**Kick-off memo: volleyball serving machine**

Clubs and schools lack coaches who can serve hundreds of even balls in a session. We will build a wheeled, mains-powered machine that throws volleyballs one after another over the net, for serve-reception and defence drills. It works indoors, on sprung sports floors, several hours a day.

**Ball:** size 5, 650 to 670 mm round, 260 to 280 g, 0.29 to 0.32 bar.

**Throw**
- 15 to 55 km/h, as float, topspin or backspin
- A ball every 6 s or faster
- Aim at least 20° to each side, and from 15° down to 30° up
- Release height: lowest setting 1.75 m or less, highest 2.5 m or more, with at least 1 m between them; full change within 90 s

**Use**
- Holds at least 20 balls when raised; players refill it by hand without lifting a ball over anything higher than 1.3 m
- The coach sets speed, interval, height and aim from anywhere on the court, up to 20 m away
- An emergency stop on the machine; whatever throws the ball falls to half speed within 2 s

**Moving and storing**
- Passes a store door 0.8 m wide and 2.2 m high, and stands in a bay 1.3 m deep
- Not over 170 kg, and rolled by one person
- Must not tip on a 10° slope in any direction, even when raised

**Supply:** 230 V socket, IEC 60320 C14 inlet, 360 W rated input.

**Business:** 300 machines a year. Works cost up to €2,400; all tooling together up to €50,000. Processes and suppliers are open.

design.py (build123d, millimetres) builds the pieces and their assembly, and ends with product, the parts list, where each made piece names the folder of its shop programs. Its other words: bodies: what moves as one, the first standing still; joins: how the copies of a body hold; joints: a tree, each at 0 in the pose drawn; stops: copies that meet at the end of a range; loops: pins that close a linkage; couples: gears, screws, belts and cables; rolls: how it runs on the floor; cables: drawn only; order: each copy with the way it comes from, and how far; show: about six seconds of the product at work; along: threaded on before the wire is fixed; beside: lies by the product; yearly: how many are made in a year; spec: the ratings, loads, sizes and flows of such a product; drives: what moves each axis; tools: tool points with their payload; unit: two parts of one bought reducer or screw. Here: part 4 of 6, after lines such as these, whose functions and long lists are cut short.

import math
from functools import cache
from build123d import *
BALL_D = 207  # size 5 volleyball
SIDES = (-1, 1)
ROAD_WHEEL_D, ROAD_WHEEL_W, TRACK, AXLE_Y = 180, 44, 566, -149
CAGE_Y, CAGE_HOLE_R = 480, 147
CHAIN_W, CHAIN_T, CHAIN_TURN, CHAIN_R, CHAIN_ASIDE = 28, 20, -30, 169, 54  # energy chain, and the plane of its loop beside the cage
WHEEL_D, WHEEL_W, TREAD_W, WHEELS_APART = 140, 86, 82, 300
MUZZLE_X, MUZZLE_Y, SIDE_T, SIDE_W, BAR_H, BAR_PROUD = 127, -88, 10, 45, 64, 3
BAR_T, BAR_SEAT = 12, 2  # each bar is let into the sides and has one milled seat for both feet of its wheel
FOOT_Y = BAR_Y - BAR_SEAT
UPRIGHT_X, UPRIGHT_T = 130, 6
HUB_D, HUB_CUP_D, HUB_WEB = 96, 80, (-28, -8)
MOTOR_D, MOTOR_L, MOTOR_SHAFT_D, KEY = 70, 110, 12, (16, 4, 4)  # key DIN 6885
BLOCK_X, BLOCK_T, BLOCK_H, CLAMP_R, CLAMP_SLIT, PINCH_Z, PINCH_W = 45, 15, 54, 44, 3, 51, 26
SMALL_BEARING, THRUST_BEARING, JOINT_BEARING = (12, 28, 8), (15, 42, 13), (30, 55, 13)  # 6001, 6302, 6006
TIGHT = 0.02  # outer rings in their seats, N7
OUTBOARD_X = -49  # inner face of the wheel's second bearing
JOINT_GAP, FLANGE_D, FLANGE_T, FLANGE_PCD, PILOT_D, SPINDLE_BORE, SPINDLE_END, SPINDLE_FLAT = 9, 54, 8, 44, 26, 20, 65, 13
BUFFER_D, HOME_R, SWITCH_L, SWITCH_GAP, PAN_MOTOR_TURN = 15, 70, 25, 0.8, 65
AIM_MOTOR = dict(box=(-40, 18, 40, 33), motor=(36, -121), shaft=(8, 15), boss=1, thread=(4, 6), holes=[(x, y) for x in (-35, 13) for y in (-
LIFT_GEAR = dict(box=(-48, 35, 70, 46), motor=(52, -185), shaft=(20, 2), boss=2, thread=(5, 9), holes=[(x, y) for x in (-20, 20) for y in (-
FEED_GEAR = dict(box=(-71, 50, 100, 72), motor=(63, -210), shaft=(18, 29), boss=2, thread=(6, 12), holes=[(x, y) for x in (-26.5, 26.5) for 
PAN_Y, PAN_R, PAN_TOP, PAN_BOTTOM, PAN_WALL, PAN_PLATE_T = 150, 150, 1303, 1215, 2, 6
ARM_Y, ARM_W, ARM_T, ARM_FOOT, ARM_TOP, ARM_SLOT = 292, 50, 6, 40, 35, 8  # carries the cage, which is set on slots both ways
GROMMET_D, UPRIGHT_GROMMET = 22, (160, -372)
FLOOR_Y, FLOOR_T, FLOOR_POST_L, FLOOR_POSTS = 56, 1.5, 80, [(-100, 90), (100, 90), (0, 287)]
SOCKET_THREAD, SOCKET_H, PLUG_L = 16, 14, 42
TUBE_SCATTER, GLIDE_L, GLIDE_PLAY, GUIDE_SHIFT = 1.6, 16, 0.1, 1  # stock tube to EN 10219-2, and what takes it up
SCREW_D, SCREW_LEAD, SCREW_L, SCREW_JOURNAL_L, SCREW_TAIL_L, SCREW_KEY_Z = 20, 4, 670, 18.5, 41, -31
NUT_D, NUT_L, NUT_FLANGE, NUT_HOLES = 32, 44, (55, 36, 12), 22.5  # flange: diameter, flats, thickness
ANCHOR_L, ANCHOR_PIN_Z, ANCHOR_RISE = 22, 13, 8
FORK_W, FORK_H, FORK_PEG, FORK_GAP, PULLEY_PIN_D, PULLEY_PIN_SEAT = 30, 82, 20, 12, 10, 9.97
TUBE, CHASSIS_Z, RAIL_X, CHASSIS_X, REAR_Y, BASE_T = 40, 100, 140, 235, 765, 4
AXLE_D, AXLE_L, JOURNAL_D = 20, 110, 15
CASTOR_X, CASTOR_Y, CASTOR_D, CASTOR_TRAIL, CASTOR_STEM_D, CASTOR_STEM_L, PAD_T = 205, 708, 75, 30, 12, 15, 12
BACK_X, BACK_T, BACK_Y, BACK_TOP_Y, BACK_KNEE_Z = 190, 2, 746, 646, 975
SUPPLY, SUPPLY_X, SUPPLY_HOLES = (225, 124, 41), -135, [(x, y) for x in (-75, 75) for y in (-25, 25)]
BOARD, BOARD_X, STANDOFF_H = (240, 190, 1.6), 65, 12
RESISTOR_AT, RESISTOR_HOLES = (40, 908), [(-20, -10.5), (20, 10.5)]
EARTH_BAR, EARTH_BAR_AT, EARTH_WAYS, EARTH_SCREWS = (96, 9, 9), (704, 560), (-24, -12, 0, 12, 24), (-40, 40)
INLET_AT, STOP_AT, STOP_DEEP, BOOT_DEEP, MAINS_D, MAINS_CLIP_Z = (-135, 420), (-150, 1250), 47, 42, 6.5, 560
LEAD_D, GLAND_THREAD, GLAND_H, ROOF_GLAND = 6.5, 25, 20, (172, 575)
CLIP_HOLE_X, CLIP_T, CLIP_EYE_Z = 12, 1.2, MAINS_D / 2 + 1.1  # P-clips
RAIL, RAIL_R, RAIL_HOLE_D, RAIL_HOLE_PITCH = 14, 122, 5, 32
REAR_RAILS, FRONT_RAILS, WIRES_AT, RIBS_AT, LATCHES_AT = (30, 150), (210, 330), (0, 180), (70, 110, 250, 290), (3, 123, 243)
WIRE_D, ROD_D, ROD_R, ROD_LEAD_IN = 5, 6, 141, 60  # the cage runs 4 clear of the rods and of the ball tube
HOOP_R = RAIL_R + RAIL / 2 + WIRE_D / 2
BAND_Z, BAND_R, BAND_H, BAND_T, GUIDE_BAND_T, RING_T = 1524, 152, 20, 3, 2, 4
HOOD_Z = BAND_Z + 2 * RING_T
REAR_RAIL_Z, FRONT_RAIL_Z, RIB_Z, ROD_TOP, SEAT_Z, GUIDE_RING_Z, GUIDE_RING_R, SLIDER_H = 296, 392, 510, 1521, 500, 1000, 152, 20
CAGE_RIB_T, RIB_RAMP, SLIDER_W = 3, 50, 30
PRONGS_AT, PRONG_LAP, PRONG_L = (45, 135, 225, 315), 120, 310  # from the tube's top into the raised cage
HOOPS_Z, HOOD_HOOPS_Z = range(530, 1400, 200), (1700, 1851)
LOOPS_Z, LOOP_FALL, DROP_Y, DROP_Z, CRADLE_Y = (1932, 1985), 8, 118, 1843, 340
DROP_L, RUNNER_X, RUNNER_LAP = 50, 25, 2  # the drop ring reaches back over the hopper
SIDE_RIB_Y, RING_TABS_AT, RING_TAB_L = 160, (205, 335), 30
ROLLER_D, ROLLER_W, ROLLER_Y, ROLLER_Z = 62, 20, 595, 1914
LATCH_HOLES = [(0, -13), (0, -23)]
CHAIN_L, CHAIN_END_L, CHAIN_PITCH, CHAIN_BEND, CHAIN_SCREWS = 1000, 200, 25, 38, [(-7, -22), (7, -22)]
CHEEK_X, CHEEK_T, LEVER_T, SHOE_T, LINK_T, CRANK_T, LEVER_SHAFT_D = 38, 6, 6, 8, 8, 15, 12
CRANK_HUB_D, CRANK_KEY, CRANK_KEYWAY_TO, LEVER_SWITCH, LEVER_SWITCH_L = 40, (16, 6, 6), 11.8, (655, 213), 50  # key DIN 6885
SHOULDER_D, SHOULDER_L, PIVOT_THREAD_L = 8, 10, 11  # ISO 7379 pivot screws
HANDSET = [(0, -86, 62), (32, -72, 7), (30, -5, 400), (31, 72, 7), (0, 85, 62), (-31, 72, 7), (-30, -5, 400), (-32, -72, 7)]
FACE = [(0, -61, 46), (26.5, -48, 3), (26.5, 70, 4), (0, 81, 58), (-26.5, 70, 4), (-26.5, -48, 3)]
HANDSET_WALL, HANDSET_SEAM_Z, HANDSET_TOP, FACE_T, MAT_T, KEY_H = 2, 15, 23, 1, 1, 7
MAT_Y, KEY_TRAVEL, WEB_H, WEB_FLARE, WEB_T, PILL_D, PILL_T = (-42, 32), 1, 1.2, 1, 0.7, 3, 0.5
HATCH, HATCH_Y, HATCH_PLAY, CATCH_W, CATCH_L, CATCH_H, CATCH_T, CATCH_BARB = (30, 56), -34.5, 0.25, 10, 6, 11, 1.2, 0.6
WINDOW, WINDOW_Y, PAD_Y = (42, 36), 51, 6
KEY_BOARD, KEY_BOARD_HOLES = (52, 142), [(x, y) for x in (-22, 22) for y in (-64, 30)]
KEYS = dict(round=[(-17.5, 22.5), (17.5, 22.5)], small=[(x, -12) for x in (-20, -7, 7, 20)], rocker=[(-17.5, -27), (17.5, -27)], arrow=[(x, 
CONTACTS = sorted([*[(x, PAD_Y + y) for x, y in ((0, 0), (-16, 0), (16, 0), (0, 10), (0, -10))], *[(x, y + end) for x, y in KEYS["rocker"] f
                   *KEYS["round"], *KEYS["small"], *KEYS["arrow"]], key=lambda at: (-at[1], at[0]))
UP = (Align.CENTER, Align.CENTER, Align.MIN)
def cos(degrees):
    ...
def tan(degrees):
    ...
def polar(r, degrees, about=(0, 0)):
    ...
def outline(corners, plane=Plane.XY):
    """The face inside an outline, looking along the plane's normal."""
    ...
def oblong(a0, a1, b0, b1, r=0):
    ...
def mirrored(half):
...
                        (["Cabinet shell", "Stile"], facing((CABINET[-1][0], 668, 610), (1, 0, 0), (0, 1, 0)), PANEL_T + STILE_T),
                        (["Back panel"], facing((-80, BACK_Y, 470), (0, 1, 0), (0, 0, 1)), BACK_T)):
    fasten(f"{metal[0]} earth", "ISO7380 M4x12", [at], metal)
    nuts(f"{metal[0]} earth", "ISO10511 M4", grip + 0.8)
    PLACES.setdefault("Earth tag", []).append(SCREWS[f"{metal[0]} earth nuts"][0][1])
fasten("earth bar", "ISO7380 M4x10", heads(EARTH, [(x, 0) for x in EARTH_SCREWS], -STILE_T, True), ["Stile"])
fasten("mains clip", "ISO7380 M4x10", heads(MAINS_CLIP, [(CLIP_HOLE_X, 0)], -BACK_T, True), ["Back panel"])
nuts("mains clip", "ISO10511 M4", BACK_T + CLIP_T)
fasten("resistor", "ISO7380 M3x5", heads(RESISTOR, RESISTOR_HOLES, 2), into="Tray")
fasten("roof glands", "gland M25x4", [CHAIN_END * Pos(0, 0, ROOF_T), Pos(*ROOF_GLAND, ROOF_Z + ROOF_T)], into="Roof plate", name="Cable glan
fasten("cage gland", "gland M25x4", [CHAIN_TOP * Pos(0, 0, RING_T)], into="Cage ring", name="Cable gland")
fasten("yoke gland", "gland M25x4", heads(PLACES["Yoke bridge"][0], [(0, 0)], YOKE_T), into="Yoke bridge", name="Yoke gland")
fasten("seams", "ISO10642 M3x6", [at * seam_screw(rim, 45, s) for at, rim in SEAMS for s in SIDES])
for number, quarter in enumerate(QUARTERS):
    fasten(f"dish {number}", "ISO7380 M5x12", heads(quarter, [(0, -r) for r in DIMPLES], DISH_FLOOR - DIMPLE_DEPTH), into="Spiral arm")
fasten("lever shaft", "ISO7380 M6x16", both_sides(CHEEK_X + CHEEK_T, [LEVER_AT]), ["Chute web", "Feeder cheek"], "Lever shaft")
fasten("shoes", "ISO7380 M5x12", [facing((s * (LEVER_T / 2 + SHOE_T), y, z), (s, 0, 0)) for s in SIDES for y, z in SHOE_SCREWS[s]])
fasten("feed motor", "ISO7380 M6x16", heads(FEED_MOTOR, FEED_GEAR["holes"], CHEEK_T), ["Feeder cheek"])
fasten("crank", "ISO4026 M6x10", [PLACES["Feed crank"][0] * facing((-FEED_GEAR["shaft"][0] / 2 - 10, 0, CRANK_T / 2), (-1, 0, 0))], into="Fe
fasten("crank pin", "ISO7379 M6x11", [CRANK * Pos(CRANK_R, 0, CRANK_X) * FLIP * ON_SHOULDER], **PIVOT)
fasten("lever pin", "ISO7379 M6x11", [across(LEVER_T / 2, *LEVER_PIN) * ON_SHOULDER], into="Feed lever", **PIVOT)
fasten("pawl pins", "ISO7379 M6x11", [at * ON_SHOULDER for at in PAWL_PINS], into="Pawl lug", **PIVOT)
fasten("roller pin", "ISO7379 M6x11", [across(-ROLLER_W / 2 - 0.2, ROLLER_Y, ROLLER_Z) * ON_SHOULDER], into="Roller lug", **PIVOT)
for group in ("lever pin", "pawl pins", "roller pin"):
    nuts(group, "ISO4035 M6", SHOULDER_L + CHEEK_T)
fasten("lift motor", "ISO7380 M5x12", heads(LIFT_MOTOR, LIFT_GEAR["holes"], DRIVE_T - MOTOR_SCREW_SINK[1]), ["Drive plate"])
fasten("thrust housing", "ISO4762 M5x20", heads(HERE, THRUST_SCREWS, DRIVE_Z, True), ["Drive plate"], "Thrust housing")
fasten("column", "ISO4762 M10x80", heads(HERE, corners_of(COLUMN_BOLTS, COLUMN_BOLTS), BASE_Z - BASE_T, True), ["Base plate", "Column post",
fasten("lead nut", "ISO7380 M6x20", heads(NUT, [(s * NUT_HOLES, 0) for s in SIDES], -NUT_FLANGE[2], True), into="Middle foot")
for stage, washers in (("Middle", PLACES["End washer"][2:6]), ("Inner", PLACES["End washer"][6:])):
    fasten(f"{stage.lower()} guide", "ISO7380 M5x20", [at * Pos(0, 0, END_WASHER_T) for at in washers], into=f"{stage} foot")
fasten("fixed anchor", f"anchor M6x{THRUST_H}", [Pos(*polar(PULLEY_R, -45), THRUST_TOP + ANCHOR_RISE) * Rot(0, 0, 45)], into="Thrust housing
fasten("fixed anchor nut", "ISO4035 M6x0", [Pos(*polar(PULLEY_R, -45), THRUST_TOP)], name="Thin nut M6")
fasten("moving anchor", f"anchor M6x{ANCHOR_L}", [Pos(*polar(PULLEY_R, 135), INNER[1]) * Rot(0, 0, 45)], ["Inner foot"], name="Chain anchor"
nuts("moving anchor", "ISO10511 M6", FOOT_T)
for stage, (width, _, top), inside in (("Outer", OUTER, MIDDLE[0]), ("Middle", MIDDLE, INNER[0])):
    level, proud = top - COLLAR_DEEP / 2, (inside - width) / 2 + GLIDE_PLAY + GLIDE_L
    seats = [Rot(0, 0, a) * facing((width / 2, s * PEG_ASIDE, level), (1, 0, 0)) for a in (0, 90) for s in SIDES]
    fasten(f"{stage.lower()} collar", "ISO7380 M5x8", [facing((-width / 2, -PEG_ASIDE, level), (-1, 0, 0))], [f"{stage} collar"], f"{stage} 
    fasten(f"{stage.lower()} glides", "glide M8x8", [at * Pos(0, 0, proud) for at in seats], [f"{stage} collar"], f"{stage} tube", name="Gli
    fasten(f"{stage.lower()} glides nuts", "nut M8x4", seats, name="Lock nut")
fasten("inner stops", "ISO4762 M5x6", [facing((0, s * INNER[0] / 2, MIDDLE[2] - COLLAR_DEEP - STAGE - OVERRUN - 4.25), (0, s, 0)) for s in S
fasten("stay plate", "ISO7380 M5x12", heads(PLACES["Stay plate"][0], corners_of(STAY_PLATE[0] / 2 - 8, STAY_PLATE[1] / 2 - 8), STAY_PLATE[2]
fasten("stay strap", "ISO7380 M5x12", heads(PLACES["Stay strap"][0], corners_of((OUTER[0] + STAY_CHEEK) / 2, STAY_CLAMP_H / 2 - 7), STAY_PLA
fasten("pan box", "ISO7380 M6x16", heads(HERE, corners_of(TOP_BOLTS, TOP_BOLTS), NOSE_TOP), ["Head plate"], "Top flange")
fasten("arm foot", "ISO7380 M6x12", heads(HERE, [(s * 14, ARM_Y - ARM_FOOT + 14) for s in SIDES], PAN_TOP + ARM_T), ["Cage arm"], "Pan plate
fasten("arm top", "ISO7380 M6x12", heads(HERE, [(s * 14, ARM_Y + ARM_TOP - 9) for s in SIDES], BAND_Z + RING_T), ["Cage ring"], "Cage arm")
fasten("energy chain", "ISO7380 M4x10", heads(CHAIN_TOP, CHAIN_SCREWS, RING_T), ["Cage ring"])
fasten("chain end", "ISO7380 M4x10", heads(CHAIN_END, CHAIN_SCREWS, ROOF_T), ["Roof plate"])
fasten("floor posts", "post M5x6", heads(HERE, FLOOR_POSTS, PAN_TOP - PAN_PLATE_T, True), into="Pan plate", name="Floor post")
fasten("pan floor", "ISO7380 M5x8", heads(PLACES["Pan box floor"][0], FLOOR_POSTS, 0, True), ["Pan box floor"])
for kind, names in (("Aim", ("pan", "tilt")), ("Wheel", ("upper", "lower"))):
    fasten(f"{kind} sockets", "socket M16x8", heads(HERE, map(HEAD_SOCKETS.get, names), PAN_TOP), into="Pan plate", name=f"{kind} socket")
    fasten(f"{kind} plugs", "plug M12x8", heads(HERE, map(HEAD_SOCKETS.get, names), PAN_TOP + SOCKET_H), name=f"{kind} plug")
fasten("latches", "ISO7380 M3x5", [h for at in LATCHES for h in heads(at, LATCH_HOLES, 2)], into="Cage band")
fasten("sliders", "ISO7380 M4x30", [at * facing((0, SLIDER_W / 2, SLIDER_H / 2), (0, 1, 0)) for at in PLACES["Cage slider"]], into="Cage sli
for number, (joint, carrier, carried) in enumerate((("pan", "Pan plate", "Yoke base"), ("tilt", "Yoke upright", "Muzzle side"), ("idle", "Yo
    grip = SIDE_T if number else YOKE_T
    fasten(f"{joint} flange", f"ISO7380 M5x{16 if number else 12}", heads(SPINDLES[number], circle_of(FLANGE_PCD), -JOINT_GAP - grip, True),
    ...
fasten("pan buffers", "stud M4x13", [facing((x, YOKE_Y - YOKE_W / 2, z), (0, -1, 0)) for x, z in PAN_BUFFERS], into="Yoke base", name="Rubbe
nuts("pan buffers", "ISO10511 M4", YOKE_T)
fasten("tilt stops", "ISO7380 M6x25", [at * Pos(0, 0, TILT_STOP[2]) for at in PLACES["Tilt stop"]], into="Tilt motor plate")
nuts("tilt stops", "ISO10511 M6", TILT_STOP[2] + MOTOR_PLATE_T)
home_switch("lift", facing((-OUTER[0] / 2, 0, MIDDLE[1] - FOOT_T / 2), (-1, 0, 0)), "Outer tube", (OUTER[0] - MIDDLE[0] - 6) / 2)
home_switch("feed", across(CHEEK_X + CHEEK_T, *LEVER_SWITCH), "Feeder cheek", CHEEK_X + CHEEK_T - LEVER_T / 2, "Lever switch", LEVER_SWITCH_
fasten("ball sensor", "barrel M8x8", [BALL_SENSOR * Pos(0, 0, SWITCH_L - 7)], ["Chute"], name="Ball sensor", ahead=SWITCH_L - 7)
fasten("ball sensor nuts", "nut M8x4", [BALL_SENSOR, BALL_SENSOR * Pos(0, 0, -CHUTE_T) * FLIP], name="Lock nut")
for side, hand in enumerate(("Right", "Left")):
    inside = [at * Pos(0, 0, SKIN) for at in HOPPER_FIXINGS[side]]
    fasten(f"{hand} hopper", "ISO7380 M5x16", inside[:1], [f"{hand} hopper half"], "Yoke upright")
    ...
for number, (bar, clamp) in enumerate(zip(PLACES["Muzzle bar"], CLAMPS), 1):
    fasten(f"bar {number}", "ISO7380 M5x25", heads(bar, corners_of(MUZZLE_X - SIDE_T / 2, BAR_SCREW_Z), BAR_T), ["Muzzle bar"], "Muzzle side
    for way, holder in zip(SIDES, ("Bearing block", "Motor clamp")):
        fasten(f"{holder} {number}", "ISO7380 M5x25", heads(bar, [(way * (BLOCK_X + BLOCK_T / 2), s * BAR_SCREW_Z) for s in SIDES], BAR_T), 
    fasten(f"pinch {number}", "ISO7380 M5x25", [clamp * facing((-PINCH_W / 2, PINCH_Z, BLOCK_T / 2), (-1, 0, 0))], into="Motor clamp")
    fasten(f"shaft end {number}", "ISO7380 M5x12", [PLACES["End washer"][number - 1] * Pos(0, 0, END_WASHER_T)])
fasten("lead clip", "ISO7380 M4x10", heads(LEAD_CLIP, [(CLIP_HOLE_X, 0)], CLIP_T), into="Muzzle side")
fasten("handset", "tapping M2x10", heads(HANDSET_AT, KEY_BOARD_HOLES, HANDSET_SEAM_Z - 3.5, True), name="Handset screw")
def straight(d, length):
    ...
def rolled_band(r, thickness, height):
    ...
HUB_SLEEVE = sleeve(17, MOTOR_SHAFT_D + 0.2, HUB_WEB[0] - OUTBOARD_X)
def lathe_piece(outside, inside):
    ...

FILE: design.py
FOOT_SEAT = oblong(-BLOCK_X - BLOCK_T - 8, BLOCK_X + BLOCK_T + 8, -BLOCK_H / 2, BLOCK_H / 2 + 0.2, 7.5)  # one wall lines up both feet


def bar_blank():
    with BuildPart() as blank:
        block(-MUZZLE_X - 1, MUZZLE_X + 1, -BAR_H / 2, BAR_H / 2, 0, BAR_T, 2)
        screw_holes("Muzzle bar")
    return blank.part


def make_muzzle_bar():
    with BuildPart() as bar:
        add(bar_blank())
        extrude(outline(FOOT_SEAT), BAR_SEAT, mode=Mode.SUBTRACT)
    return bar.part


def clamp_outline():
    with BuildSketch() as shape:
        Circle(CLAMP_R)
        add(outline(oblong(FOOT_Y, 0, -BLOCK_H / 2, BLOCK_H / 2)))
        add(outline(oblong(-PINCH_W / 2, PINCH_W / 2, 0, PINCH_Z + 7, 2)))
        fillet([v for v in shape.vertices() if abs(math.hypot(v.X, v.Y) - CLAMP_R) < 0.01 and abs(v.Y) > 1], 5.5)
    return shape.face()


def make_motor_clamp():
    with BuildPart() as clamp:
        extrude(clamp_outline(), BLOCK_T, dir=(0, 0, 1))
        holes([(0, 0)], MOTOR_D)
        block(-CLAMP_SLIT / 2, CLAMP_SLIT / 2, 0, 2 * CLAMP_R, 0, BLOCK_T, mode=Mode.SUBTRACT)
        screw_holes("Motor clamp")
        with Locations(across(-PINCH_W / 2, PINCH_Z, BLOCK_T / 2)):
            rod(CLEARANCE[5], 0, PINCH_W / 2, Mode.SUBTRACT)
    return clamp.part


BEARING_BLOCK = [(FOOT_Y, -BLOCK_H / 2), (FOOT_Y + 26, -BLOCK_H / 2, 20), (22, -21, 20), (22, 21, 20), (FOOT_Y + 26, BLOCK_H / 2, 20), (FOOT_Y, BLOCK_H / 2)]
BLOCK_LIP_D, BLOCK_LIP_T = SMALL_BEARING[1] - 4, OUTBOARD_X - SMALL_BEARING[2] + BLOCK_X + BLOCK_T  # the bearing sets the shaft endwise; the motor's clamp is drawn up last


def make_bearing_block():
    with BuildPart() as holder:
        extrude(outline(BEARING_BLOCK), BLOCK_T)
        holes([(0, 0)], BLOCK_LIP_D)
        rod(SMALL_BEARING[1] - TIGHT, BLOCK_LIP_T, BLOCK_T, Mode.SUBTRACT)
        chamfer([e for e in holder.edges().filter_by(GeomType.CIRCLE) if e.is_closed and e.center().Z > BLOCK_T - 1], 0.5)
        screw_holes("Bearing block")
    return holder.part


LAUNCH_HUB = [(HUB_D, -WHEEL_W / 2, WHEEL_W / 2)], [(HUB_CUP_D, -WHEEL_W / 2, HUB_WEB[0]), (MOTOR_SHAFT_D, *HUB_WEB), (HUB_CUP_D, HUB_WEB[1], WHEEL_W / 2)]
KEYWAY_TO = MOTOR_SHAFT_D / 2 + 1.8  # DIN 6885


def make_launch_hub():
    with BuildPart() as hub:
        turned(*LAUNCH_HUB)
        block(0, KEYWAY_TO, -KEY[1] / 2, KEY[1] / 2, *HUB_WEB, mode=Mode.SUBTRACT)
    return hub.part


def make_launch_tread():
    with BuildPart() as tread:
        edge = WHEEL_D / 2 - 0.8  # slightly crowned
        revolve(outline([(HUB_D / 2, -TREAD_W / 2), (edge, -TREAD_W / 2, 5), (WHEEL_D / 2, 0), (edge, TREAD_W / 2, 5), (HUB_D / 2, TREAD_W / 2)], Plane.XZ), Axis.Z)
    return tread.part


def make_hub_sleeve():
    return lathe_piece(*HUB_SLEEVE)


# ---------------------------------------------------------------- cage and hood (wires resistance welded at their crossings)

def cage_rail(length, lead_in=False):
    """With a lead-in, its foot runs on to a mitre that finds the ball tube's rim."""
    with BuildPart() as rail:
        box_tube(RAIL, 1.5, length)
        if lead_in:
            extrude(rail.faces().sort_by(Axis.Z)[0], RAIL + 1)
            split(bisect_by=Plane((0, 0, -RAIL / 2), z_dir=(1, 0, 1)))
        with Locations(*[facing((0, 0, z), (0, 1, 0)) for z in range(SLIDER_H // 2, int(length) - 10, RAIL_HOLE_PITCH)]):
            Hole(RAIL_HOLE_D / 2, RAIL)
    return rail.part


def loop_z(y, level=1):
    return LOOPS_Z[level] + (y - CAGE_Y) * tan(LOOP_FALL)


def make_rear_rail():
    return cage_rail(BAND_Z - REAR_RAIL_Z, True)


def make_front_rail():
    return cage_rail(BAND_Z - FRONT_RAIL_Z, True)


def make_rear_hood_rail():
    return cage_rail(round(loop_z(CAGE_Y + HOOP_R / 2)) + WIRE_D - HOOD_Z)


def make_front_hood_rail():
    return cage_rail(HOOD_HOOPS_Z[1] + 3 - HOOD_Z)


def make_cage_slider():
    with BuildPart() as slider:
        block(-RAIL / 2, ROD_R - RAIL_R + 1, -SLIDER_W / 2, SLIDER_W / 2, 0, SLIDER_H, 3)
        block(-RAIL, RAIL / 2 + 0.05, -RAIL / 2 - 0.05, RAIL / 2 + 0.05, 0, SLIDER_H, 3, Mode.SUBTRACT)
        holes([(ROD_R - RAIL_R, 0)], ROD_D + 0.6)
        screw_holes("Cage slider")
    return slider.part


def cage_rib(length):
    """A flat bar on edge, with a ramp at its free end."""
    with BuildPart() as rib:
        extrude(outline([(RAIL / 2 - 4, 0), (RAIL / 2, 0), (RAIL / 2, length), (-RAIL / 2, length), (-RAIL / 2, RIB_RAMP, 30)]), CAGE_RIB_T / 2, both=True)
    return rib.part


def make_cage_rib():
    return cage_rib(BAND_Z - RIB_Z)


def make_hood_rib():
    return cage_rib(HOOD_HOOPS_Z[1] + 2 - HOOD_Z)


def hoop_line():
    return Wire([Edge.make_circle(HOOP_R, start_angle=0.1, end_angle=359.9)])


LOOP_L = (PLACES["Hood loop"][0].position.Y - DROP_Y + HOOP_R * (1 - cos(LOOP_FALL))) / cos(LOOP_FALL)


def loop_line(length=LOOP_L):
    return Wire([Edge.make_line((HOOP_R, 0.3 - length / 2), (HOOP_R, 0)), Edge.make_three_point_arc((HOOP_R, 0), (0, HOOP_R), (-HOOP_R, 0)),
                 Edge.make_line((-HOOP_R, 0), (-HOOP_R, -length)), Edge.make_three_point_arc((-HOOP_R, -length), (0, -length - HOOP_R), (HOOP_R, -length)),
                 Edge.make_line((HOOP_R, -length), (HOOP_R, -0.3 - length / 2))])


def cradle_line():
    x, floor = HOOP_R + WIRE_D, runner_z(CRADLE_Y) - WIRE_D
    return line_of(mirrored([(x, round(loop_z(CRADLE_Y)) + 3), (x, loop_z(CRADLE_Y, 0) - 22, 30), (RUNNER_X + 25, floor, 30)]))


def wire_piece(line):
    with BuildPart() as wire:
        bent(line, WIRE_D)
    return wire.part


def make_hoop():
    return wire_piece(hoop_line())


def make_hood_loop():
    return wire_piece(loop_line())


def make_drop_ring():
    return wire_piece(loop_line(DROP_L))


def make_hood_runner():  # the welds round off its ends
    return straight(WIRE_D, round(RUNNER_TO - RUNNER_FROM) + 2 * RUNNER_LAP)


def make_hood_cradle():
    return wire_piece(cradle_line())


def make_cage_wire():
    return straight(WIRE_D, BAND_Z - HOOPS_Z[0] + WIRE_D)


def make_hood_wire():
    return straight(WIRE_D, LOOPS_Z[1] + 2 - HOOD_Z)


def make_hood_side_rib():
    return straight(WIRE_D, round(loop_z(SIDE_RIB_Y)) + WIRE_D + 3 - DROP_Z)


def make_hood_front_rib():
    return straight(WIRE_D, round(loop_z(DROP_Y - HOOP_R)) + WIRE_D + 3 - DROP_Z)


def make_ring_tab():
    return straight(WIRE_D, RING_TAB_L)


def ring_bore():
    rod(2 * RAIL_R - RAIL, 0, RING_T, Mode.SUBTRACT)
    for a in PRONGS_AT:  # the prongs pass
        extrude(Rot(0, 0, a) * outline(oblong(0, HOOP_R - 1, -6, 6, 3)), RING_T, mode=Mode.SUBTRACT)


def make_cage_ring():
    with BuildPart() as ring:
        rod(2 * BAND_R, 0, RING_T)
        block(-ARM_W / 2 - 10, ARM_W / 2 + 10, ARM_Y + 12 - CAGE_Y, 0, 0, RING_T, 8)
        extrude(Rot(0, 0, CHAIN_TURN) * outline(oblong(0, CHAIN_R + 19, CHAIN_ASIDE - 30, CHAIN_ASIDE + 19, 8)), RING_T)
        ring_bore()
        screw_holes("Cage ring")
        slots("Cage ring", 0)
    return ring.part


def make_hood_ring():
    with BuildPart() as ring:
        rod(2 * BAND_R, 0, RING_T)
        for a in LATCHES_AT:  # ears for the latches
            extrude(Rot(0, 0, a) * outline(oblong(0, BAND_R + 13, -5, 5, 2)), RING_T)
        ring_bore()
    return ring.part


def make_cage_band():
    with BuildPart() as band:
        rolled_band(BAND_R, BAND_T, BAND_H)
        screw_holes("Cage band")
    return band.part


def make_roller_lug():
    hoop = CAGE_Y - ROLLER_Y + math.sqrt((HOOP_R - WIRE_D / 2) ** 2 - (ROLLER_W / 2 + 0.2 + CHEEK_T) ** 2)
    loop, low, high = hoop - 0.65, HOOD_HOOPS_Z[1] - 8 - ROLLER_Z, round(loop_z(CAGE_Y + HOOP_R, 0)) + 8 - ROLLER_Z
    with BuildPart() as lug:
        extrude(outline([(4, low, 3), (hoop, low), (hoop, low + 16), (loop, high - 16), (loop, high), (2, high, 3), (-14, 0, 14)]), CHEEK_T)
        screw_holes("Roller lug")
    return lug.part


ROLLER = [(ROLLER_D, 0, ROLLER_W)], [(SHOULDER_D + 0.2, 0, SHOULDER_L - 0.4), (20, SHOULDER_L - 0.4, ROLLER_W)]


def make_deflector_roller():
    return lathe_piece(*ROLLER)


# ---------------------------------------------------------------- handset

def key_shapes(play):
    with BuildSketch() as keys:
        with Locations((0, PAD_Y)):  # four arrows round the mode key
            Ellipse(20 + play, 13 + play)
            Ellipse(11.5 - play, 7.5 - play, mode=Mode.SUBTRACT)
            for side in SIDES:
                Rectangle(60, 2.5 - 2 * play, rotation=45 * side, mode=Mode.SUBTRACT)
            Ellipse(8.5 + play, 4.5 + play)
        with Locations(*KEYS["round"]):
            Circle(4.5 + play)
        with Locations(*KEYS["small"]):
            RectangleRounded(8.5 + 2 * play, 4.5 + 2 * play, 1 + play)
        with Locations(*KEYS["rocker"]):
            SlotCenterToCenter(12, 7 + 2 * play, rotation=90)
        for x, y in KEYS["arrow"]:
            add(outline([(*polar(4.5 + 2 * play, math.copysign(a, y - KEYS["rocker"][0][1]), (x, y)), 0.8 + play) for a in (90, 210, 330)]))
    return keys.sketch

def make_handset_back():
    with BuildPart() as back:
        extrude(outline(HANDSET), HANDSET_SEAM_Z)
        fillet(on_plane(back.part, Plane.XY), 4)
        extrude(outline(inset(HANDSET, HANDSET_WALL), Plane.XY.offset(HANDSET_WALL)), HANDSET_TOP, mode=Mode.SUBTRACT)
        with Locations(*KEY_BOARD_HOLES):  # screw posts
            rod(8, HANDSET_WALL, HANDSET_SEAM_Z)
            rod(5, 0, HANDSET_SEAM_Z - 3.5, Mode.SUBTRACT)
        holes(KEY_BOARD_HOLES, CLEARANCE[2])
        x, y = HATCH[0] / 2 + HATCH_PLAY, HATCH[1] / 2 + HATCH_PLAY  # the hatch's opening, with a ledge on each side
        block(-x, x, HATCH_Y - y, HATCH_Y + y, 0, HANDSET_WALL, 2, Mode.SUBTRACT)
        block(-CATCH_W / 2 - 1, CATCH_W / 2 + 1, HATCH_Y - y - CATCH_L, HATCH_Y + y + CATCH_L, 0, HANDSET_WALL, mode=Mode.SUBTRACT)
        with Locations(*[(s * x, HATCH_Y, HANDSET_WALL) for s in SIDES]):
            Box(4, HATCH[1] - 12, 1.5, align=UP)
    return back.part


def make_battery_hatch():  # over the two AAA cells; pinching its two catches frees it
    y, end = HATCH[1] / 2, HATCH[1] / 2 + CATCH_L
    bow = strip([(end, 0), (end, CATCH_H, 2.4), (y + 0.8, CATCH_H, 2.4), (y + 0.8, 0)], CATCH_T)
    barb = [(end, HANDSET_WALL + 0.1), (end + HATCH_PLAY + CATCH_BARB, HANDSET_WALL + 0.1), (end + HATCH_PLAY + CATCH_BARB, HANDSET_WALL + 0.8), (end, HANDSET_WALL + 3)]
    with BuildPart() as hatch:
        block(-CATCH_W / 2, CATCH_W / 2, 0, y + 1, 0, HANDSET_WALL)
        for shape in (bow, barb):
            extrude(outline(shape, Plane.YZ), CATCH_W / 2, both=True)
        mirror(about=Plane.XZ)
        block(-HATCH[0] / 2, HATCH[0] / 2, -y, y, 0, HANDSET_WALL, 2)
    return hatch.part


def make_handset_front():
    board_top = HANDSET_SEAM_Z + BOARD[2]
    with BuildPart() as front:
        extrude(outline(HANDSET, Plane.XY.offset(HANDSET_SEAM_Z)), HANDSET_TOP - HANDSET_SEAM_Z)
        fillet(on_plane(front.part, Plane.XY.offset(HANDSET_TOP)), 2.5)
        extrude(outline(inset(HANDSET, HANDSET_WALL)), board_top + MAT_T, mode=Mode.SUBTRACT)
        block(-10, 10, -61, -55, board_top, board_top + 1.8, 2, Mode.SUBTRACT)  # clears the cell holder's leads
        block(0.6 - KEY_BOARD[0] / 2, KEY_BOARD[0] / 2 - 0.6, MAT_Y[0] + 3, MAT_Y[1] - 3, board_top, board_top + MAT_T + WEB_H + 0.3, 2, Mode.SUBTRACT)  # clears the keys' webs
        with Locations(*KEY_BOARD_HOLES):  # screw posts
            rod(5, board_top, HANDSET_TOP - FACE_T)
            rod(1.6, board_top, HANDSET_TOP - FACE_T, Mode.SUBTRACT)
        extrude(outline(inset(FACE, -0.3), Plane.XY.offset(HANDSET_TOP - FACE_T)), FACE_T, mode=Mode.SUBTRACT)
        extrude(key_shapes(0.4), HANDSET_TOP, dir=(0, 0, 1), mode=Mode.SUBTRACT)
        with Locations((0, WINDOW_Y, HANDSET_TOP)):
            Box(WINDOW[0] + 1, WINDOW[1] + 1, HANDSET_TOP, mode=Mode.SUBTRACT)
    return front.part


def make_handset_face():
    with BuildPart() as face:
        extrude(outline(FACE), FACE_T)
        extrude(key_shapes(0.4), FACE_T, dir=(0, 0, 1), mode=Mode.SUBTRACT)
        with Locations((0, WINDOW_Y)):
            Box(WINDOW[0] - 1, WINDOW[1] - 1, 3 * FACE_T, mode=Mode.SUBTRACT)
    return face.part


def key_cones(play, mode):
    """From each key's outline, grown by play, flaring down to the mat."""
    feet = key_shapes(play + WEB_FLARE).faces()
    for top in key_shapes(play).faces():
        foot = feet.sort_by(lambda face: (face.center() - top.center()).length)[0]
        loft([Pos(0, 0, MAT_T) * foot, Pos(0, 0, MAT_T + WEB_H) * top], ruled=True, mode=mode)


def make_key_mat():
    """Each key stands on a thin conical web, its spring, and holds a carbon pill over its contact."""
    x, (post_x, post_y) = KEY_BOARD[0] / 2, KEY_BOARD_HOLES[-1]
    with BuildPart() as mat:
        extrude(outline(mirrored([(x, MAT_Y[0], 3), (x, post_y - 2.7, 1), (post_x - 2.7, post_y - 2.7, 2.7), (post_x - 2.7, MAT_Y[1], 1)])), MAT_T)
        key_cones(0, Mode.ADD)
        extrude(Pos(0, 0, MAT_T + WEB_H) * key_shapes(0), KEY_H - WEB_H, dir=(0, 0, 1))
        extrude(key_shapes(WEB_FLARE - WEB_T), MAT_T, dir=(0, 0, 1), mode=Mode.SUBTRACT)
        key_cones(-WEB_T, Mode.SUBTRACT)
        with Locations(*CONTACTS):
            rod(PILL_D, KEY_TRAVEL + PILL_T, MAT_T + WEB_H)
        with Locations(*KEYS["rocker"]):  # a rocker tips over this stud, so only one end can close
            rod(PILL_D, KEY_TRAVEL / 2, MAT_T + WEB_H)
    return mat.part


def make_handset_board():
    with BuildPart() as board:
        Box(*KEY_BOARD, BOARD[2], align=UP)
        holes(KEY_BOARD_HOLES, CLEARANCE[2])
        holes([(-2.35, -19.4), (2.35, -49.4)], 3.45)  # cell holder
    return board.part


# ---------------------------------------------------------------- bought parts

BUTTON_HEADS = {2: (3.5, 1.3, 1.3), 2.9: (5.5, 2.4, 2), 3: (5.7, 1.65, 2), 4: (7.6, 2.2, 2.5), 4.2: (8, 3.5, 2.5), 5: (9.5, 2.75, 3), 6: (10.5, 3.3, 4)}  # diameter, height, key
CAP_HEADS = {5: (8.5, 5, 4), 10: (16, 10, 8)}
NUTS = {"ISO10511 M3": (5.5, 2.4, 4), "ISO10511 M4": (7, 3.2, 5), "ISO10511 M6": (10, 5.2, 7), "ISO4035 M6": (10, 3, 3)}  # flats, hexagon, height


def socket(key, top, depth):
    extrude(outline([polar(key / 2 / cos(30), a) for a in range(0, 360, 60)], Plane.XY.offset(top)), -depth, mode=Mode.SUBTRACT)


def make_screw(size):
    standard, d, length = sizes_of(size)
    with BuildPart() as screw:
        tip = [(0.1 * d, -length), (d / 2, 0.8 * d - length)] if d in PILOTS else [(d / 2, -length)]
        revolve(outline([(0, -length), *tip, (d / 2, 0), (0, 0)], Plane.XZ), Axis.Z)
        if standard == "ISO4026":
            socket(d / 2, 0, d / 2)
        elif standard == "ISO10642":
            width, height, key = SUNK_HEADS[d]
            revolve(outline([(0, -height), (d / 2, -height), (width / 2, 0), (0, 0)], Plane.XZ), Axis.Z)
            socket(key, 0, 0.6 * height)
        else:
            width, height, key = (CAP_HEADS if standard == "ISO4762" else BUTTON_HEADS)[d]
            crown = [(width / 2, height, 0.5)] if standard == "ISO4762" else [(width / 2, 0.2 * height), (0.38 * width, 0.8 * height, d / 2), (0.2 * width, height)]
            revolve(outline([(0, 0), (width / 2, 0), *crown, (0, height)], Plane.XZ), Axis.Z)
            socket(key, height, 0.6 * height)
    return screw.part


def make_nut(size):
    (_, d), (flats, body, height) = sizes_of(size), NUTS[size]
    with BuildPart() as nut:
        hexagon(flats, 0, body)
        rod(0.9 * flats, 0, height)
        holes([(0, 0)], d)
    return nut.part


def make_pivot_screw():
    with BuildPart() as screw:
        rod(13, 0, 5.5)
        rod(SHOULDER_D - 0.04, -SHOULDER_L, 0)
        rod(6, -SHOULDER_L - PIVOT_THREAD_L, -SHOULDER_L)
        socket(4, 5.5, 3)
    return screw.part


def make_ring(outside, bore, length):
    """A washer, spacer or plain bush."""
    with BuildPart() as ring:
        rod(outside, 0, length)
        holes([(0, 0)], bore)
    return ring.part


def make_bearing_ring(size, inner):
    bore, outside, width = size
    race = bore + 0.32 * (outside - bore)
    return make_ring(race, bore, width) if inner else make_ring(outside, race + 0.1, width)


def make_lever_bush():
    with BuildPart() as bush:
        rod(24, 0, 3)
        rod(18.04, -12, 0)  # r7, for a seat of 18 H7
        holes([(0, 0)], LEVER_SHAFT_D + 0.06)
    return bush.part


def make_grommet():
    with BuildPart() as grommet:
        rod(GROMMET_D, 0, UPRIGHT_T)
        for z in (-1.5, UPRIGHT_T):
            rod(GROMMET_D + 3, z, z + 1.5)
        holes([(0, 0)], GROMMET_D - 4)
    return grommet.part


def make_cable_bush():
    with BuildPart() as bush:
        turned([(SPINDLE_BORE + 0.08, -RING_T, 0), (SPINDLE_BORE + 3, 0, 1.5)], [(SPINDLE_BORE - 2.5, -RING_T, 1.5)])  # its gripping ribs aren't drawn
    return bush.part


def make_antenna():
    with BuildPart() as antenna:
        revolve(outline([(0, -8), (4, -8), (4, 0), (7, 0), (5, 45, 4), (0, 45)], Plane.XZ), Axis.Z)
    return antenna.part


def make_slotted_nut(thread, face, outside, height):  # DIN 981
    with BuildPart() as nut:
        turned([(face, 0, 1.5), (outside, 1.5, height)], [(thread, 0, height)])
        with PolarLocations(outside / 2, 4):
            Box(4, 5, 20, mode=Mode.SUBTRACT)
    return nut.part


def make_gear_motor(box, motor, shaft, boss, thread, holes):
    x0, x1, width, height = box
    with BuildPart() as case:
        block(x0, x1, -width / 2, width / 2, -height, 0, width / 10)
        with Locations(across(0, 0, -max(height, motor[0] + 1) / 2)):
            rod(motor[0], motor[1] + 14, x0)
            rod(motor[0] - 4, motor[1], motor[1] + 14)  # encoder cap
        rod(shaft[0] + 5, 0, boss)
        rod(shaft[0] + 0.1, -height / 2 - 0.1, boss, Mode.SUBTRACT)
        with Locations(*holes):
            rod(thread[0], -thread[1], 0, Mode.SUBTRACT)
    return case.part


def make_gear_motor_shaft(box, shaft, **_):
    d, length = shaft
    with BuildPart() as output:
        rod(d, -box[3] / 2, length)
        block(d / 2 - 1, d, -d, d, 3, length, mode=Mode.SUBTRACT)
    return output.part


def make_lift_motor_shaft():  # hollow, for the screw's tail
    low, high = -LIFT_GEAR["box"][3] / 2, LIFT_GEAR["shaft"][1]
    with BuildPart() as output:
        turned([(LIFT_GEAR["shaft"][0], low, high)], [(MOTOR_SHAFT_D, low, high)])
        block(0, KEYWAY_TO, -KEY[1] / 2, KEY[1] / 2, low, high, mode=Mode.SUBTRACT)
    return output.part


def make_crank_key():
    top, end = CRANK_KEYWAY_TO - 0.3, FEED_GEAR["shaft"][1]
    with BuildPart() as key:
        block(top - CRANK_KEY[2], top, -CRANK_KEY[1] / 2, CRANK_KEY[1] / 2, end - CRANK_KEY[0] - 1, end - 1)
    return key.part


def make_feed_motor_shaft():
    with BuildPart() as output:
        turned([(FEED_GEAR["shaft"][0], -FEED_GEAR["box"][3] / 2, FEED_GEAR["shaft"][1])])
        add(make_crank_key(), mode=Mode.SUBTRACT)
    return output.part


def make_launch_motor():
    with BuildPart() as case:
        turned([(MOTOR_D - 2, 0, 12), (MOTOR_D, 12, MOTOR_L - 16), (MOTOR_D - 2, MOTOR_L - 16, MOTOR_L)])
        rod(15.1, 0, 60.1, Mode.SUBTRACT)
    return case.part


def make_launch_motor_shaft():
    end = OUTBOARD_X - SMALL_BEARING[2] + 0.5
    with BuildPart() as shaft:
        rod(15, HUB_WEB[1], 60)
        rod(MOTOR_SHAFT_D, end, HUB_WEB[1])
        rod(5, end, end + 14, Mode.SUBTRACT)
        add(WHEELS[0].inverse() * PLACES["Hub key"][0] * make_hub_key(), mode=Mode.SUBTRACT)
    return shaft.part


def make_pulley_pin():
    return straight(PULLEY_PIN_D, FORK_W)


def make_hub_key():
    with BuildPart() as key:
        block(-KEY[0] / 2, KEY[0] / 2, -KEY[1] / 2, KEY[1] / 2, 0, KEY[2], KEY[1] / 2)
    return key.part


def make_lead_screw():
    with BuildPart() as screw:
        turned([(MOTOR_SHAFT_D, -SCREW_TAIL_L, -SCREW_JOURNAL_L), (THRUST_BEARING[0], -SCREW_JOURNAL_L, 0), (SCREW_D, 0, SCREW_L)])
        add(SCREW_AT.inverse() * PLACES["Hub key"][2] * make_hub_key(), mode=Mode.SUBTRACT)
    return screw.part


def make_lead_nut():
    d, flats, thickness = NUT_FLANGE
    with BuildPart() as nut:
        rod(d, -thickness, 0)
        block(-d, d, -flats / 2, flats / 2, -thickness, 0, mode=Mode.INTERSECT)
        rod(NUT_D, -NUT_L, 0)
        holes([(0, 0)], SCREW_D + 0.1)
        holes([(s * NUT_HOLES, 0) for s in SIDES], 7)
    return nut.part


def make_chain_anchor():
    with BuildPart() as anchor:
        rod(12, 0, ANCHOR_PIN_Z + 5)
        block(-6, 6, -4.5, 4.5, 0, ANCHOR_PIN_Z + 5, mode=Mode.INTERSECT)  # flats
        block(-3.6, 3.6, -6, 6, ANCHOR_PIN_Z - 6, ANCHOR_PIN_Z + 5, mode=Mode.SUBTRACT)  # clevis
        with Locations(across(0, 0, ANCHOR_PIN_Z)):
            rod(3.6, -5, 5)  # the chain's end pin
        rod(6, -ANCHOR_L, 0)
    return anchor.part


def hexagon(flats, z0, z1):
    extrude(outline([polar(flats / 2 / cos(30), a) for a in range(0, 360, 60)], Plane.XY.offset(z0)), z1 - z0)


def make_glide_screw():
    with BuildPart() as screw:
        rod(8, 1.2 - GLIDE_L, 0)
        rod(6.5, -GLIDE_L, 0)  # pad
        socket(4, 0, 4)
    return screw.part


def make_floor_post():
    with BuildPart() as post:
        hexagon(8, 0, FLOOR_POST_L)
        rod(5, -PAN_PLATE_T, 0)
        rod(5, FLOOR_POST_L - 10, FLOOR_POST_L, Mode.SUBTRACT)
    return post.part


def make_cable_gland():  # its rubber insert, which grips each lead, isn't drawn
    with BuildPart() as gland:
        turned([(GLAND_THREAD, -RING_T, 0), (GLAND_THREAD + 1, 0, GLAND_H)])
        hexagon(GLAND_THREAD + 2, 0, GLAND_H - 6)
        holes([(0, 0)], 16)
    return gland.part


def make_head_socket():
    with BuildPart() as case:
        rod(SOCKET_THREAD, -8, 0)
        hexagon(18, 0, 4)
        rod(15, 0, SOCKET_H)
        rod(12, SOCKET_H - 9, SOCKET_H, Mode.SUBTRACT)
    return case.part


def make_head_plug():
    with BuildPart() as case:
        turned([(12, -8, 0), (16, 0, 12), (14, 12, PLUG_L - 10), (10, PLUG_L - 10, PLUG_L)])
    return case.part


def make_brake_resistor():
    with BuildPart() as resistor:
        block(-25, 25, -14.5, 14.5, 0, 2)
        block(-25, 25, -7, 7, 0, 16)
        with Locations(across(0, 0, 8)):
            rod(3, -35, 35)  # terminals
        holes(RESISTOR_HOLES, CLEARANCE[3])
    return resistor.part


def make_earth_bar():
    with BuildPart() as bar:
        Box(*EARTH_BAR, align=UP)
        with Locations(*[(x, 0) for x in EARTH_WAYS]):
            rod(4.5, 2, EARTH_BAR[2], Mode.SUBTRACT)
        with Locations(*[facing((x, EARTH_BAR[1] / 2, EARTH_BAR[2] / 2), (0, 1, 0)) for x in EARTH_WAYS]):
            rod(6, 0, 4)  # clamping screws
        holes([(x, 0) for x in EARTH_SCREWS], 4)
    return bar.part


def make_inlet_boot():
    with BuildPart() as boot:
        block(-14.7, 14.7, -25, 25, -BOOT_DEEP, -BACK_T, 3)
        block(-12.8, 12.8, -22.4, 22.4, 1.3 - BOOT_DEEP, 0, 2, Mode.SUBTRACT)  # stretched over the inlet
        holes([(0, -14)], 13)
    return boot.part


def make_mains_clip():
    with BuildPart() as clip:
        block(0, 18, -5, 5, 0, CLIP_T)
        with Locations(facing((0, 0, CLIP_EYE_Z), (0, 1, 0))):
            rod(MAINS_D + 2, -5, 5)
            rod(MAINS_D, -5, 5, Mode.SUBTRACT)
        holes([(CLIP_HOLE_X, 0)], CLEARANCE[4])
    return clip.part


def make_rubber_buffer():
    with BuildPart() as buffer:
        turned([(4, -13, 0), (BUFFER_D, 0, 14)])
    return buffer.part


def make_home_switch(length=SWITCH_L):
    with BuildPart() as switch:
        rod(8, -length, 0)
    return switch.part


def make_ball_sensor():
    return make_home_switch()


def make_lock_nut():
    with BuildPart() as nut:
        extrude(outline([polar(7.5, a) for a in range(30, 360, 60)]), 4)
        holes([(0, 0)], 8)
    return nut.part


def make_road_wheel():
    r, w = ROAD_WHEEL_D / 2, ROAD_WHEEL_W
    with BuildPart() as wheel:
        revolve(outline([(r - 22, 0), (r, 0, 9), (r, w, 9), (r - 22, w)], Plane.XZ), Axis.Z)
        for z, start in ((0, 3), (w, 9)):  # staggered tread blocks
            with Locations((0, 0, z)), PolarLocations(r, 30, start):
                Box(12, 6, w - 6, mode=Mode.SUBTRACT)
        rod(2 * r - 40, w / 2 - 2, w / 2 + 2)
        rod(40, 0, w)
        with Locations((0, 0, w / 2)), PolarLocations(r / 2, 10):
            Box(r - 36, 9, w - 8)
        holes([(0, 0)], JOURNAL_D)
    return wheel.part


def make_castor_stem():
    with BuildPart() as stem:
        rod(CASTOR_STEM_D, 0, CASTOR_STEM_L)
        extrude(outline([polar(14, a) for a in range(0, 360, 60)]), -4)
        rod(46, -7, -4)
        rod(10, -14.2, -7)  # king pin
        rod(15, -16.5, -14.2)
    return stem.part


def make_castor_fork():
    axle = CASTOR_D / 2 - CHASSIS_Z
    with BuildPart() as fork:
        extrude(outline([(24, -11.5, 3), (-52, -11.5, 8), (-CASTOR_TRAIL - 10, axle - 12, 9), (-CASTOR_TRAIL + 8, axle - 12, 9), (24, -24, 6)], Plane.XZ), 20.5, both=True)
        block(-80, 40, -18, 18, -CHASSIS_Z, -14, mode=Mode.SUBTRACT)
        rod(52, -14, -7.1)
        holes([(0, 0)], 10.2)
        with Locations(facing((-CASTOR_TRAIL, 0, axle), (0, 1, 0))):
            rod(8, -20, 20)
            for z in (-25.5, 20.5):
                rod(14, z, z + 5)
        extrude(outline(strip([(20, -14), (40, -14, 6), (58, -24)], 2.5), Plane.XZ), 14, both=True)  # brake pedal
    return fork.part


def make_castor_wheel():
    with BuildPart() as wheel:
        half = [(4.1, -17.8), (10, -17.8), (10, -8), (26, -8), (26, -16), (CASTOR_D / 2, -16, 7)]
        revolve(outline(half + [(c[0], -c[1], *c[2:]) for c in half[::-1]], Plane.XZ), Axis.Z)
    return wheel.part


def make_toggle_latch():
    with BuildPart() as latch:
        block(-6, 6, -46, -9, 0, 2, 2)
        extrude(outline([(-54, 9), (-46, 2), (-29, 2), (-29, 12, 4), (-54, 12, 1)], Plane.YZ), 6, both=True)  # lever
        with Locations((0, 0, 8)):
            add(bail())
        holes(LATCH_HOLES, CLEARANCE[3])
    return latch.part


def bail():
    with BuildPart() as wire:
        bent(line_of(mirrored([(3, -38), (8, -38, 2.5), (8, 1.5, 2.5)])), 3)
    return wire.part


def make_energy_chain(length):
    with BuildPart() as chain:
        block(-CHAIN_W / 2, CHAIN_W / 2, -CHAIN_T / 2, CHAIN_T / 2, -length, 0)
        block(-CHAIN_W / 2, CHAIN_W / 2, CHAIN_SCREWS[0][1] - 6, 0, -8, 0)
        block(3 - CHAIN_W / 2, CHAIN_W / 2 - 3, 2.5 - CHAIN_T / 2, CHAIN_T / 2 - 2.5, -length, 0, mode=Mode.SUBTRACT)
        with Locations(*[(0, 0, -z) for z in range(CHAIN_PITCH, length, CHAIN_PITCH)]):
            Box(CHAIN_W - 6, CHAIN_T, CHAIN_PITCH / 2, mode=Mode.SUBTRACT)
        holes(CHAIN_SCREWS, 4)
    return chain.part


def make_power_supply():
    length, width, height = SUPPLY
    with BuildPart() as supply:
        Box(length, width, height, align=UP)
        block(length / 2 - 17, length / 2, -width / 2 + 2, width / 2 - 2, 18, height, mode=Mode.SUBTRACT)  # terminal row
        with Locations((-50, 0)):
            rod(60, height - 2, height, Mode.SUBTRACT)  # fan
        with Locations(*SUPPLY_HOLES):
            rod(4, 0, 4, Mode.SUBTRACT)
    return supply.part


def make_mains_inlet():
    with BuildPart() as inlet:
        extrude(outline(mirrored([(15.5, -25.75, 3), (25.5, 0, 6), (15.5, 25.75, 3)])), 3)
        block(-13.5, 13.5, -23.5, 23.5, -24, 0, 2)
        extrude(outline(mirrored([(12, -21.5), (12, -11), (7, -5.5)]), Plane.XY.offset(3)), -17, mode=Mode.SUBTRACT)
        for x, y in ((-7, -15.5), (0, -11.5), (7, -15.5)):
            block(x - 1, x + 1, y - 2, y + 2, -32, 0)
        block(-11, 11, -3.5, 4, 3, 4, 1)  # fuse drawer
        block(-10, 10, 8, 20, 3, 6.5, 1)  # rocker
        holes([(-20, 0), (20, 0)], CLEARANCE[3])
    return inlet.part


def make_emergency_stop():
    with BuildPart() as button:
        revolve(outline([(0, -STOP_DEEP), (11, -STOP_DEEP), (11, 0), (14.75, 0), (14.75, 11), (9, 11), (9, 20), (20, 20), (20, 39, 8), (0, 39)], Plane.XZ), Axis.Z)
    return button.part


def make_earth_tag():
    with BuildPart() as tag:
        block(-4, 16, -4, 4, -0.8, 0, 3.9)
        holes([(0, 0)], 4.3)
    return tag.part


def make_display():
    with BuildPart() as display:
        Box(*WINDOW, HANDSET_TOP - FACE_T - HANDSET_SEAM_Z - BOARD[2], align=UP)
        Box(WINDOW[0] - 4, WINDOW[1], 1.5, align=UP, mode=Mode.SUBTRACT)
    return display.part


def make_ball():
    with BuildPart() as ball:
        Sphere(BALL_D / 2)
    return ball.part


# ---------------------------------------------------------------- parts list

STEEL, SHEET, STAINLESS, ALUMINIUM, ALLOY_SHEET, ACETAL, SHAFT = "mild steel S235", "steel DC01", "stainless steel 304", "aluminium 6061-T6", "aluminium 5754-H111", "acetal (POM)", "steel C45"
BLUE, YELLOW, BLACK, GREY, ZINC = "#0b52c0 plastic", "#f2dc1e paint", "#17181b paint", "#34363b paint", "zinc steel"
FRAME = ["Side rail", "End tube", "Cross tube", "Base plate", "Stub axle", "Tube cap", "Castor pad", "Side stud", "Rear stud", "Column post", "Drum rib", "Deck leg", "Deck post", "Deck", "Cabinet post", "Stile",
         "Roof plate", "Tube seat", "Tube prong", "Ball guide", "Guide ring", "Long guide rod", "Short guide rod", "Guide band", "Chute", "Chute web", "Feeder cheek", "Pawl lug"]
SECTOR = ["Sector gear", "Sector hub", "Sector shim"]
PAN_BOX = ["Head plate", "Pan plate", "Pan riser", "Pan box nose", "Pan box wall"]
CAGE = ["Rear rail", "Front rail", "Hoop", "Cage wire", "Cage rib", "Cage ring", "Cage band", "Rear hood rail", "Front hood rail", "Hood rib", "Hood wire", "Hood ring", "Hood loop",
        "Hood side rib", "Hood front rib", "Hood cradle", "Hood runner", "Drop ring", "Ring tab", "Roller lug", "Cage arm"]

MADE = [
    (STEEL, GREY, FRAME),
    (STEEL, BLACK, [*CAGE, "Stay plate", "Stay bar", "Stay cheek", "Stay strap"]),
    (STEEL, ZINC, ["Feed lever", "Lever hub", "Feed link", "Seam strap", "Sector washer", "Drive plate", "Thrust housing", "Pan motor plate", "Tilt motor plate", "Tray"]),
    (ALLOY_SHEET, YELLOW, ["Cabinet shell", "Stay backing", "Door guard", "Back panel"]),
    (SHEET, BLACK, ["Pan box floor"]),
    (SHEET, "#0b52c0 paint", ["Wheel guard"]),
    (SHEET, GREY, ["Ball tube"]),
    (ALLOY_SHEET, BLACK, [*PAN_BOX, "Yoke base", "Yoke bridge", "Yoke upright", "Cover stud"]),
    (STAINLESS, "polished stainless steel", ["Handle", "Handle brace", "Handle lug"]),
    (STAINLESS, "stainless steel", ["Column flange", "Outer tube", "Middle tube", "Inner tube", "Middle foot", "Inner foot", "Stop block", "Push tube", "Top flange", "Spiral arm", "Lever shaft"]),
    (SHAFT, "blackened steel", ["Spindle", "Gear spacer", "Idle spacer", "Bearing spacer", "Sector gear", "Sector hub", "Pinion", "Hub sleeve", "Feed crank"]),
    (ALUMINIUM, "aluminium", ["Joint housing", "Pulley fork"]),
    (ALUMINIUM, "#8c1c20 paint", ["Launch hub"]),
    (ALUMINIUM, BLACK, ["Muzzle side", "Muzzle bar", "Motor clamp", "Bearing block"]),
    ("phosphor bronze", "bronze", ["Chain pulley"]),
    (ACETAL, "white plastic", ["Lever shoe", "Pawl", "Outer collar", "Middle collar", "Middle guide", "Inner guide", "Cage slider", "Deflector roller"]),
    ("ABS", BLUE, ["Skirt", "Plinth", "Drum", "Cap", "Spiral dish", "Drum ramp", "Right yoke cover", "Left yoke cover", "Right hopper half", "Left hopper half",
                   "Right throat half", "Left throat half", "Cover post", "Short cover post"]),
    ("rubber NBR", "#c8202a rubber", ["Launch tread"]),
    ("rubber NBR", "black rubber", ["Sector cushion"]),
    ("FR4", "green", ["Controller board", "Handset board"]),
    ("PA12", "#22242b plastic", ["Handset back", "Handset front", "Battery hatch"]),
    ("ABS", "#f7ab1e plastic", ["Handset face"]),
    ("silicone", "#dcdcdc rubber", ["Key mat"]),
]


def thread(male, d, z0, z1, at=(0, 0), pitch=None):
    return {"male": male, "d": d, "pitch": pitch or THREAD_PITCH[d], "from": [*at, z0], "to": [*at, z1]}


def bought(name, material, finish, grams, *threads, **words):
    return {"bought": name, "material": material, "finish": finish, "grams": grams, **({"threads": list(threads)} if threads else {}), **words}


def gear_motor(piece, name, sizes, grams, shaft_grams):
    return {piece: bought(name, "steel", ZINC, grams, *[thread(False, sizes["thread"][0], 0, -sizes["thread"][1], at) for at in sizes["holes"]]), f"{piece} shaft": bought(name, "steel", "steel", shaft_grams)}


def bearing(piece, name, grams):
    return {f"{piece} {ring}": bought(f"sealed ball bearing {name}", "steel", "steel", share * grams) for ring, share in (("inner", 0.4), ("outer", 0.6))}


CASTOR, LAUNCH_MOTOR = "swivel castor 75 with brake and stem M12 x 15, 100 kg", "DC motor 24 V 120 W 3000 rpm with Hall speed sensor"
CODINGS = ("Aim", "A-coded, 8 poles"), ("Wheel", "L-coded, 5 poles, 16 A")
LEAD_SCREW = "lead screw Tr20x4 with machined end and bronze flange nut 32 x 44, flange 55 with two flats"
BOUGHT = {
    **{name: {"bought": size, "finish": ZINC} for name, size in STANDARD.items()},
    **gear_motor("Lift motor", "worm gear motor 24 V 100 W 150 rpm 4 Nm, hollow shaft 12, with Hall encoder", LIFT_GEAR, 1700, 35),
    **gear_motor("Feed motor", "worm gear motor 24 V 120 W 13 rpm 35 Nm, size 40, keyed shaft 18, with Hall encoder", FEED_GEAR, 3700, 130),
    **gear_motor("Aim motor", "worm gear motor 24 V 30 W 20 rpm 5.2 Nm, 58 x 40, with Hall encoder", AIM_MOTOR, 500, 14),
    **bearing("Thrust bearing", "6302-2RS", 82), **bearing("Joint bearing", "6006-2RS", 120), **bearing("Hub bearing", "6001-2RS", 20),
    "Launch motor": bought(LAUNCH_MOTOR, "steel", BLACK, 1400),
    "Launch motor shaft": bought(LAUNCH_MOTOR, "steel", "steel", 135, thread(False, 5, OUTBOARD_X - 7.5, OUTBOARD_X + 6.5)),
    "Lead screw": bought(LEAD_SCREW, "steel", "steel", 1400, thread(True, 15, -THRUST_BEARING[2] + 1, -SCREW_JOURNAL_L, pitch=1)), "Lead nut": bought(LEAD_SCREW, "bronze", "bronze", 290),
    "Road wheel": bought("solid-tyre wheel 180 x 44, plain bore 15, 100 kg", "PP", "black plastic", 650),
    "Castor stem": bought(CASTOR, "steel", ZINC, 70, thread(True, CASTOR_STEM_D, 0, CASTOR_STEM_L)),
    "Castor fork": bought(CASTOR, "steel", ZINC, 220), "Castor wheel": bought(CASTOR, "PA6", "black plastic", 110),
    "Lever bush": bought("flanged sintered bronze bush 12 x 18 x 15", "bronze", "bronze", 20),
    "Link bush": bought("sintered bronze bush 8 x 12 x 8", "bronze", "bronze", 4),
    "Pivot screw": bought("shoulder screw ISO 7379 8 x 10, M6", "steel", "blackened steel", 11, thread(True, 6, -SHOULDER_L, -SHOULDER_L - PIVOT_THREAD_L)),
    "Pivot washer": bought("washer ISO 7089 8", "steel", ZINC, 2),
    "Pawl shim": bought("shim ring DIN 988 8 x 14 x 0.5", "steel", "steel", 0.4),
    "Sector shim": bought("shim ring DIN 988 30 x 42 x 0.2", "steel", "steel", 1),
    "Crank key": bought("parallel key DIN 6885 B 6 x 6 x 16", "steel", "steel", 4.5),
    "Thrust nut": bought("self-locking slotted nut KM2 M15x1", "steel", "steel", 10, thread(False, 15, 0, 5, pitch=1)),
    "Glide screw": bought("thrust screw M8x1 x 16 with acetal pad", "stainless steel", "stainless steel", 5, thread(True, 8, 0, 1.2 - GLIDE_L, pitch=1)),
    "Floor post": bought("hexagon spacer M5 x 80, male and female", "steel", ZINC, 33, thread(True, 5, 0, -PAN_PLATE_T), thread(False, 5, FLOOR_POST_L, FLOOR_POST_L - 10)),
    "Cable gland": bought("split cable gland M25x1.5 with strain-relief insert 4 x 6.5", "PA6", "black plastic", 12, thread(True, GLAND_THREAD, 0, -RING_T)),
    "Yoke gland": bought("brass cable gland M25x1.5 with strain-relief insert 3 x 6.5", "brass", "nickel", 45, thread(True, GLAND_THREAD, 0, -RING_T)),
    **{f"{kind} socket": bought(f"panel socket M12 {coding}, thread M16x1.5", "brass", "nickel", 20, thread(True, SOCKET_THREAD, 0, -8), thread(False, 12, SOCKET_H, SOCKET_H - 9, pitch=1)) for kind, coding in CODINGS},
    **{f"{kind} plug": bought(f"cable plug M12 {coding}", "PA6", "black plastic", 14, thread(True, 12, 0, -8, pitch=1)) for kind, coding in CODINGS},
    "Brake resistor": bought("aluminium-housed brake resistor 1 ohm, size 50", "aluminium", "aluminium", 32),
    "Earth bar": bought("earth terminal bar, five ways to 4 mm2", "brass", "brass", 62, *[thread(False, 4, 0, EARTH_BAR[2], (x, 0)) for x in EARTH_SCREWS]),
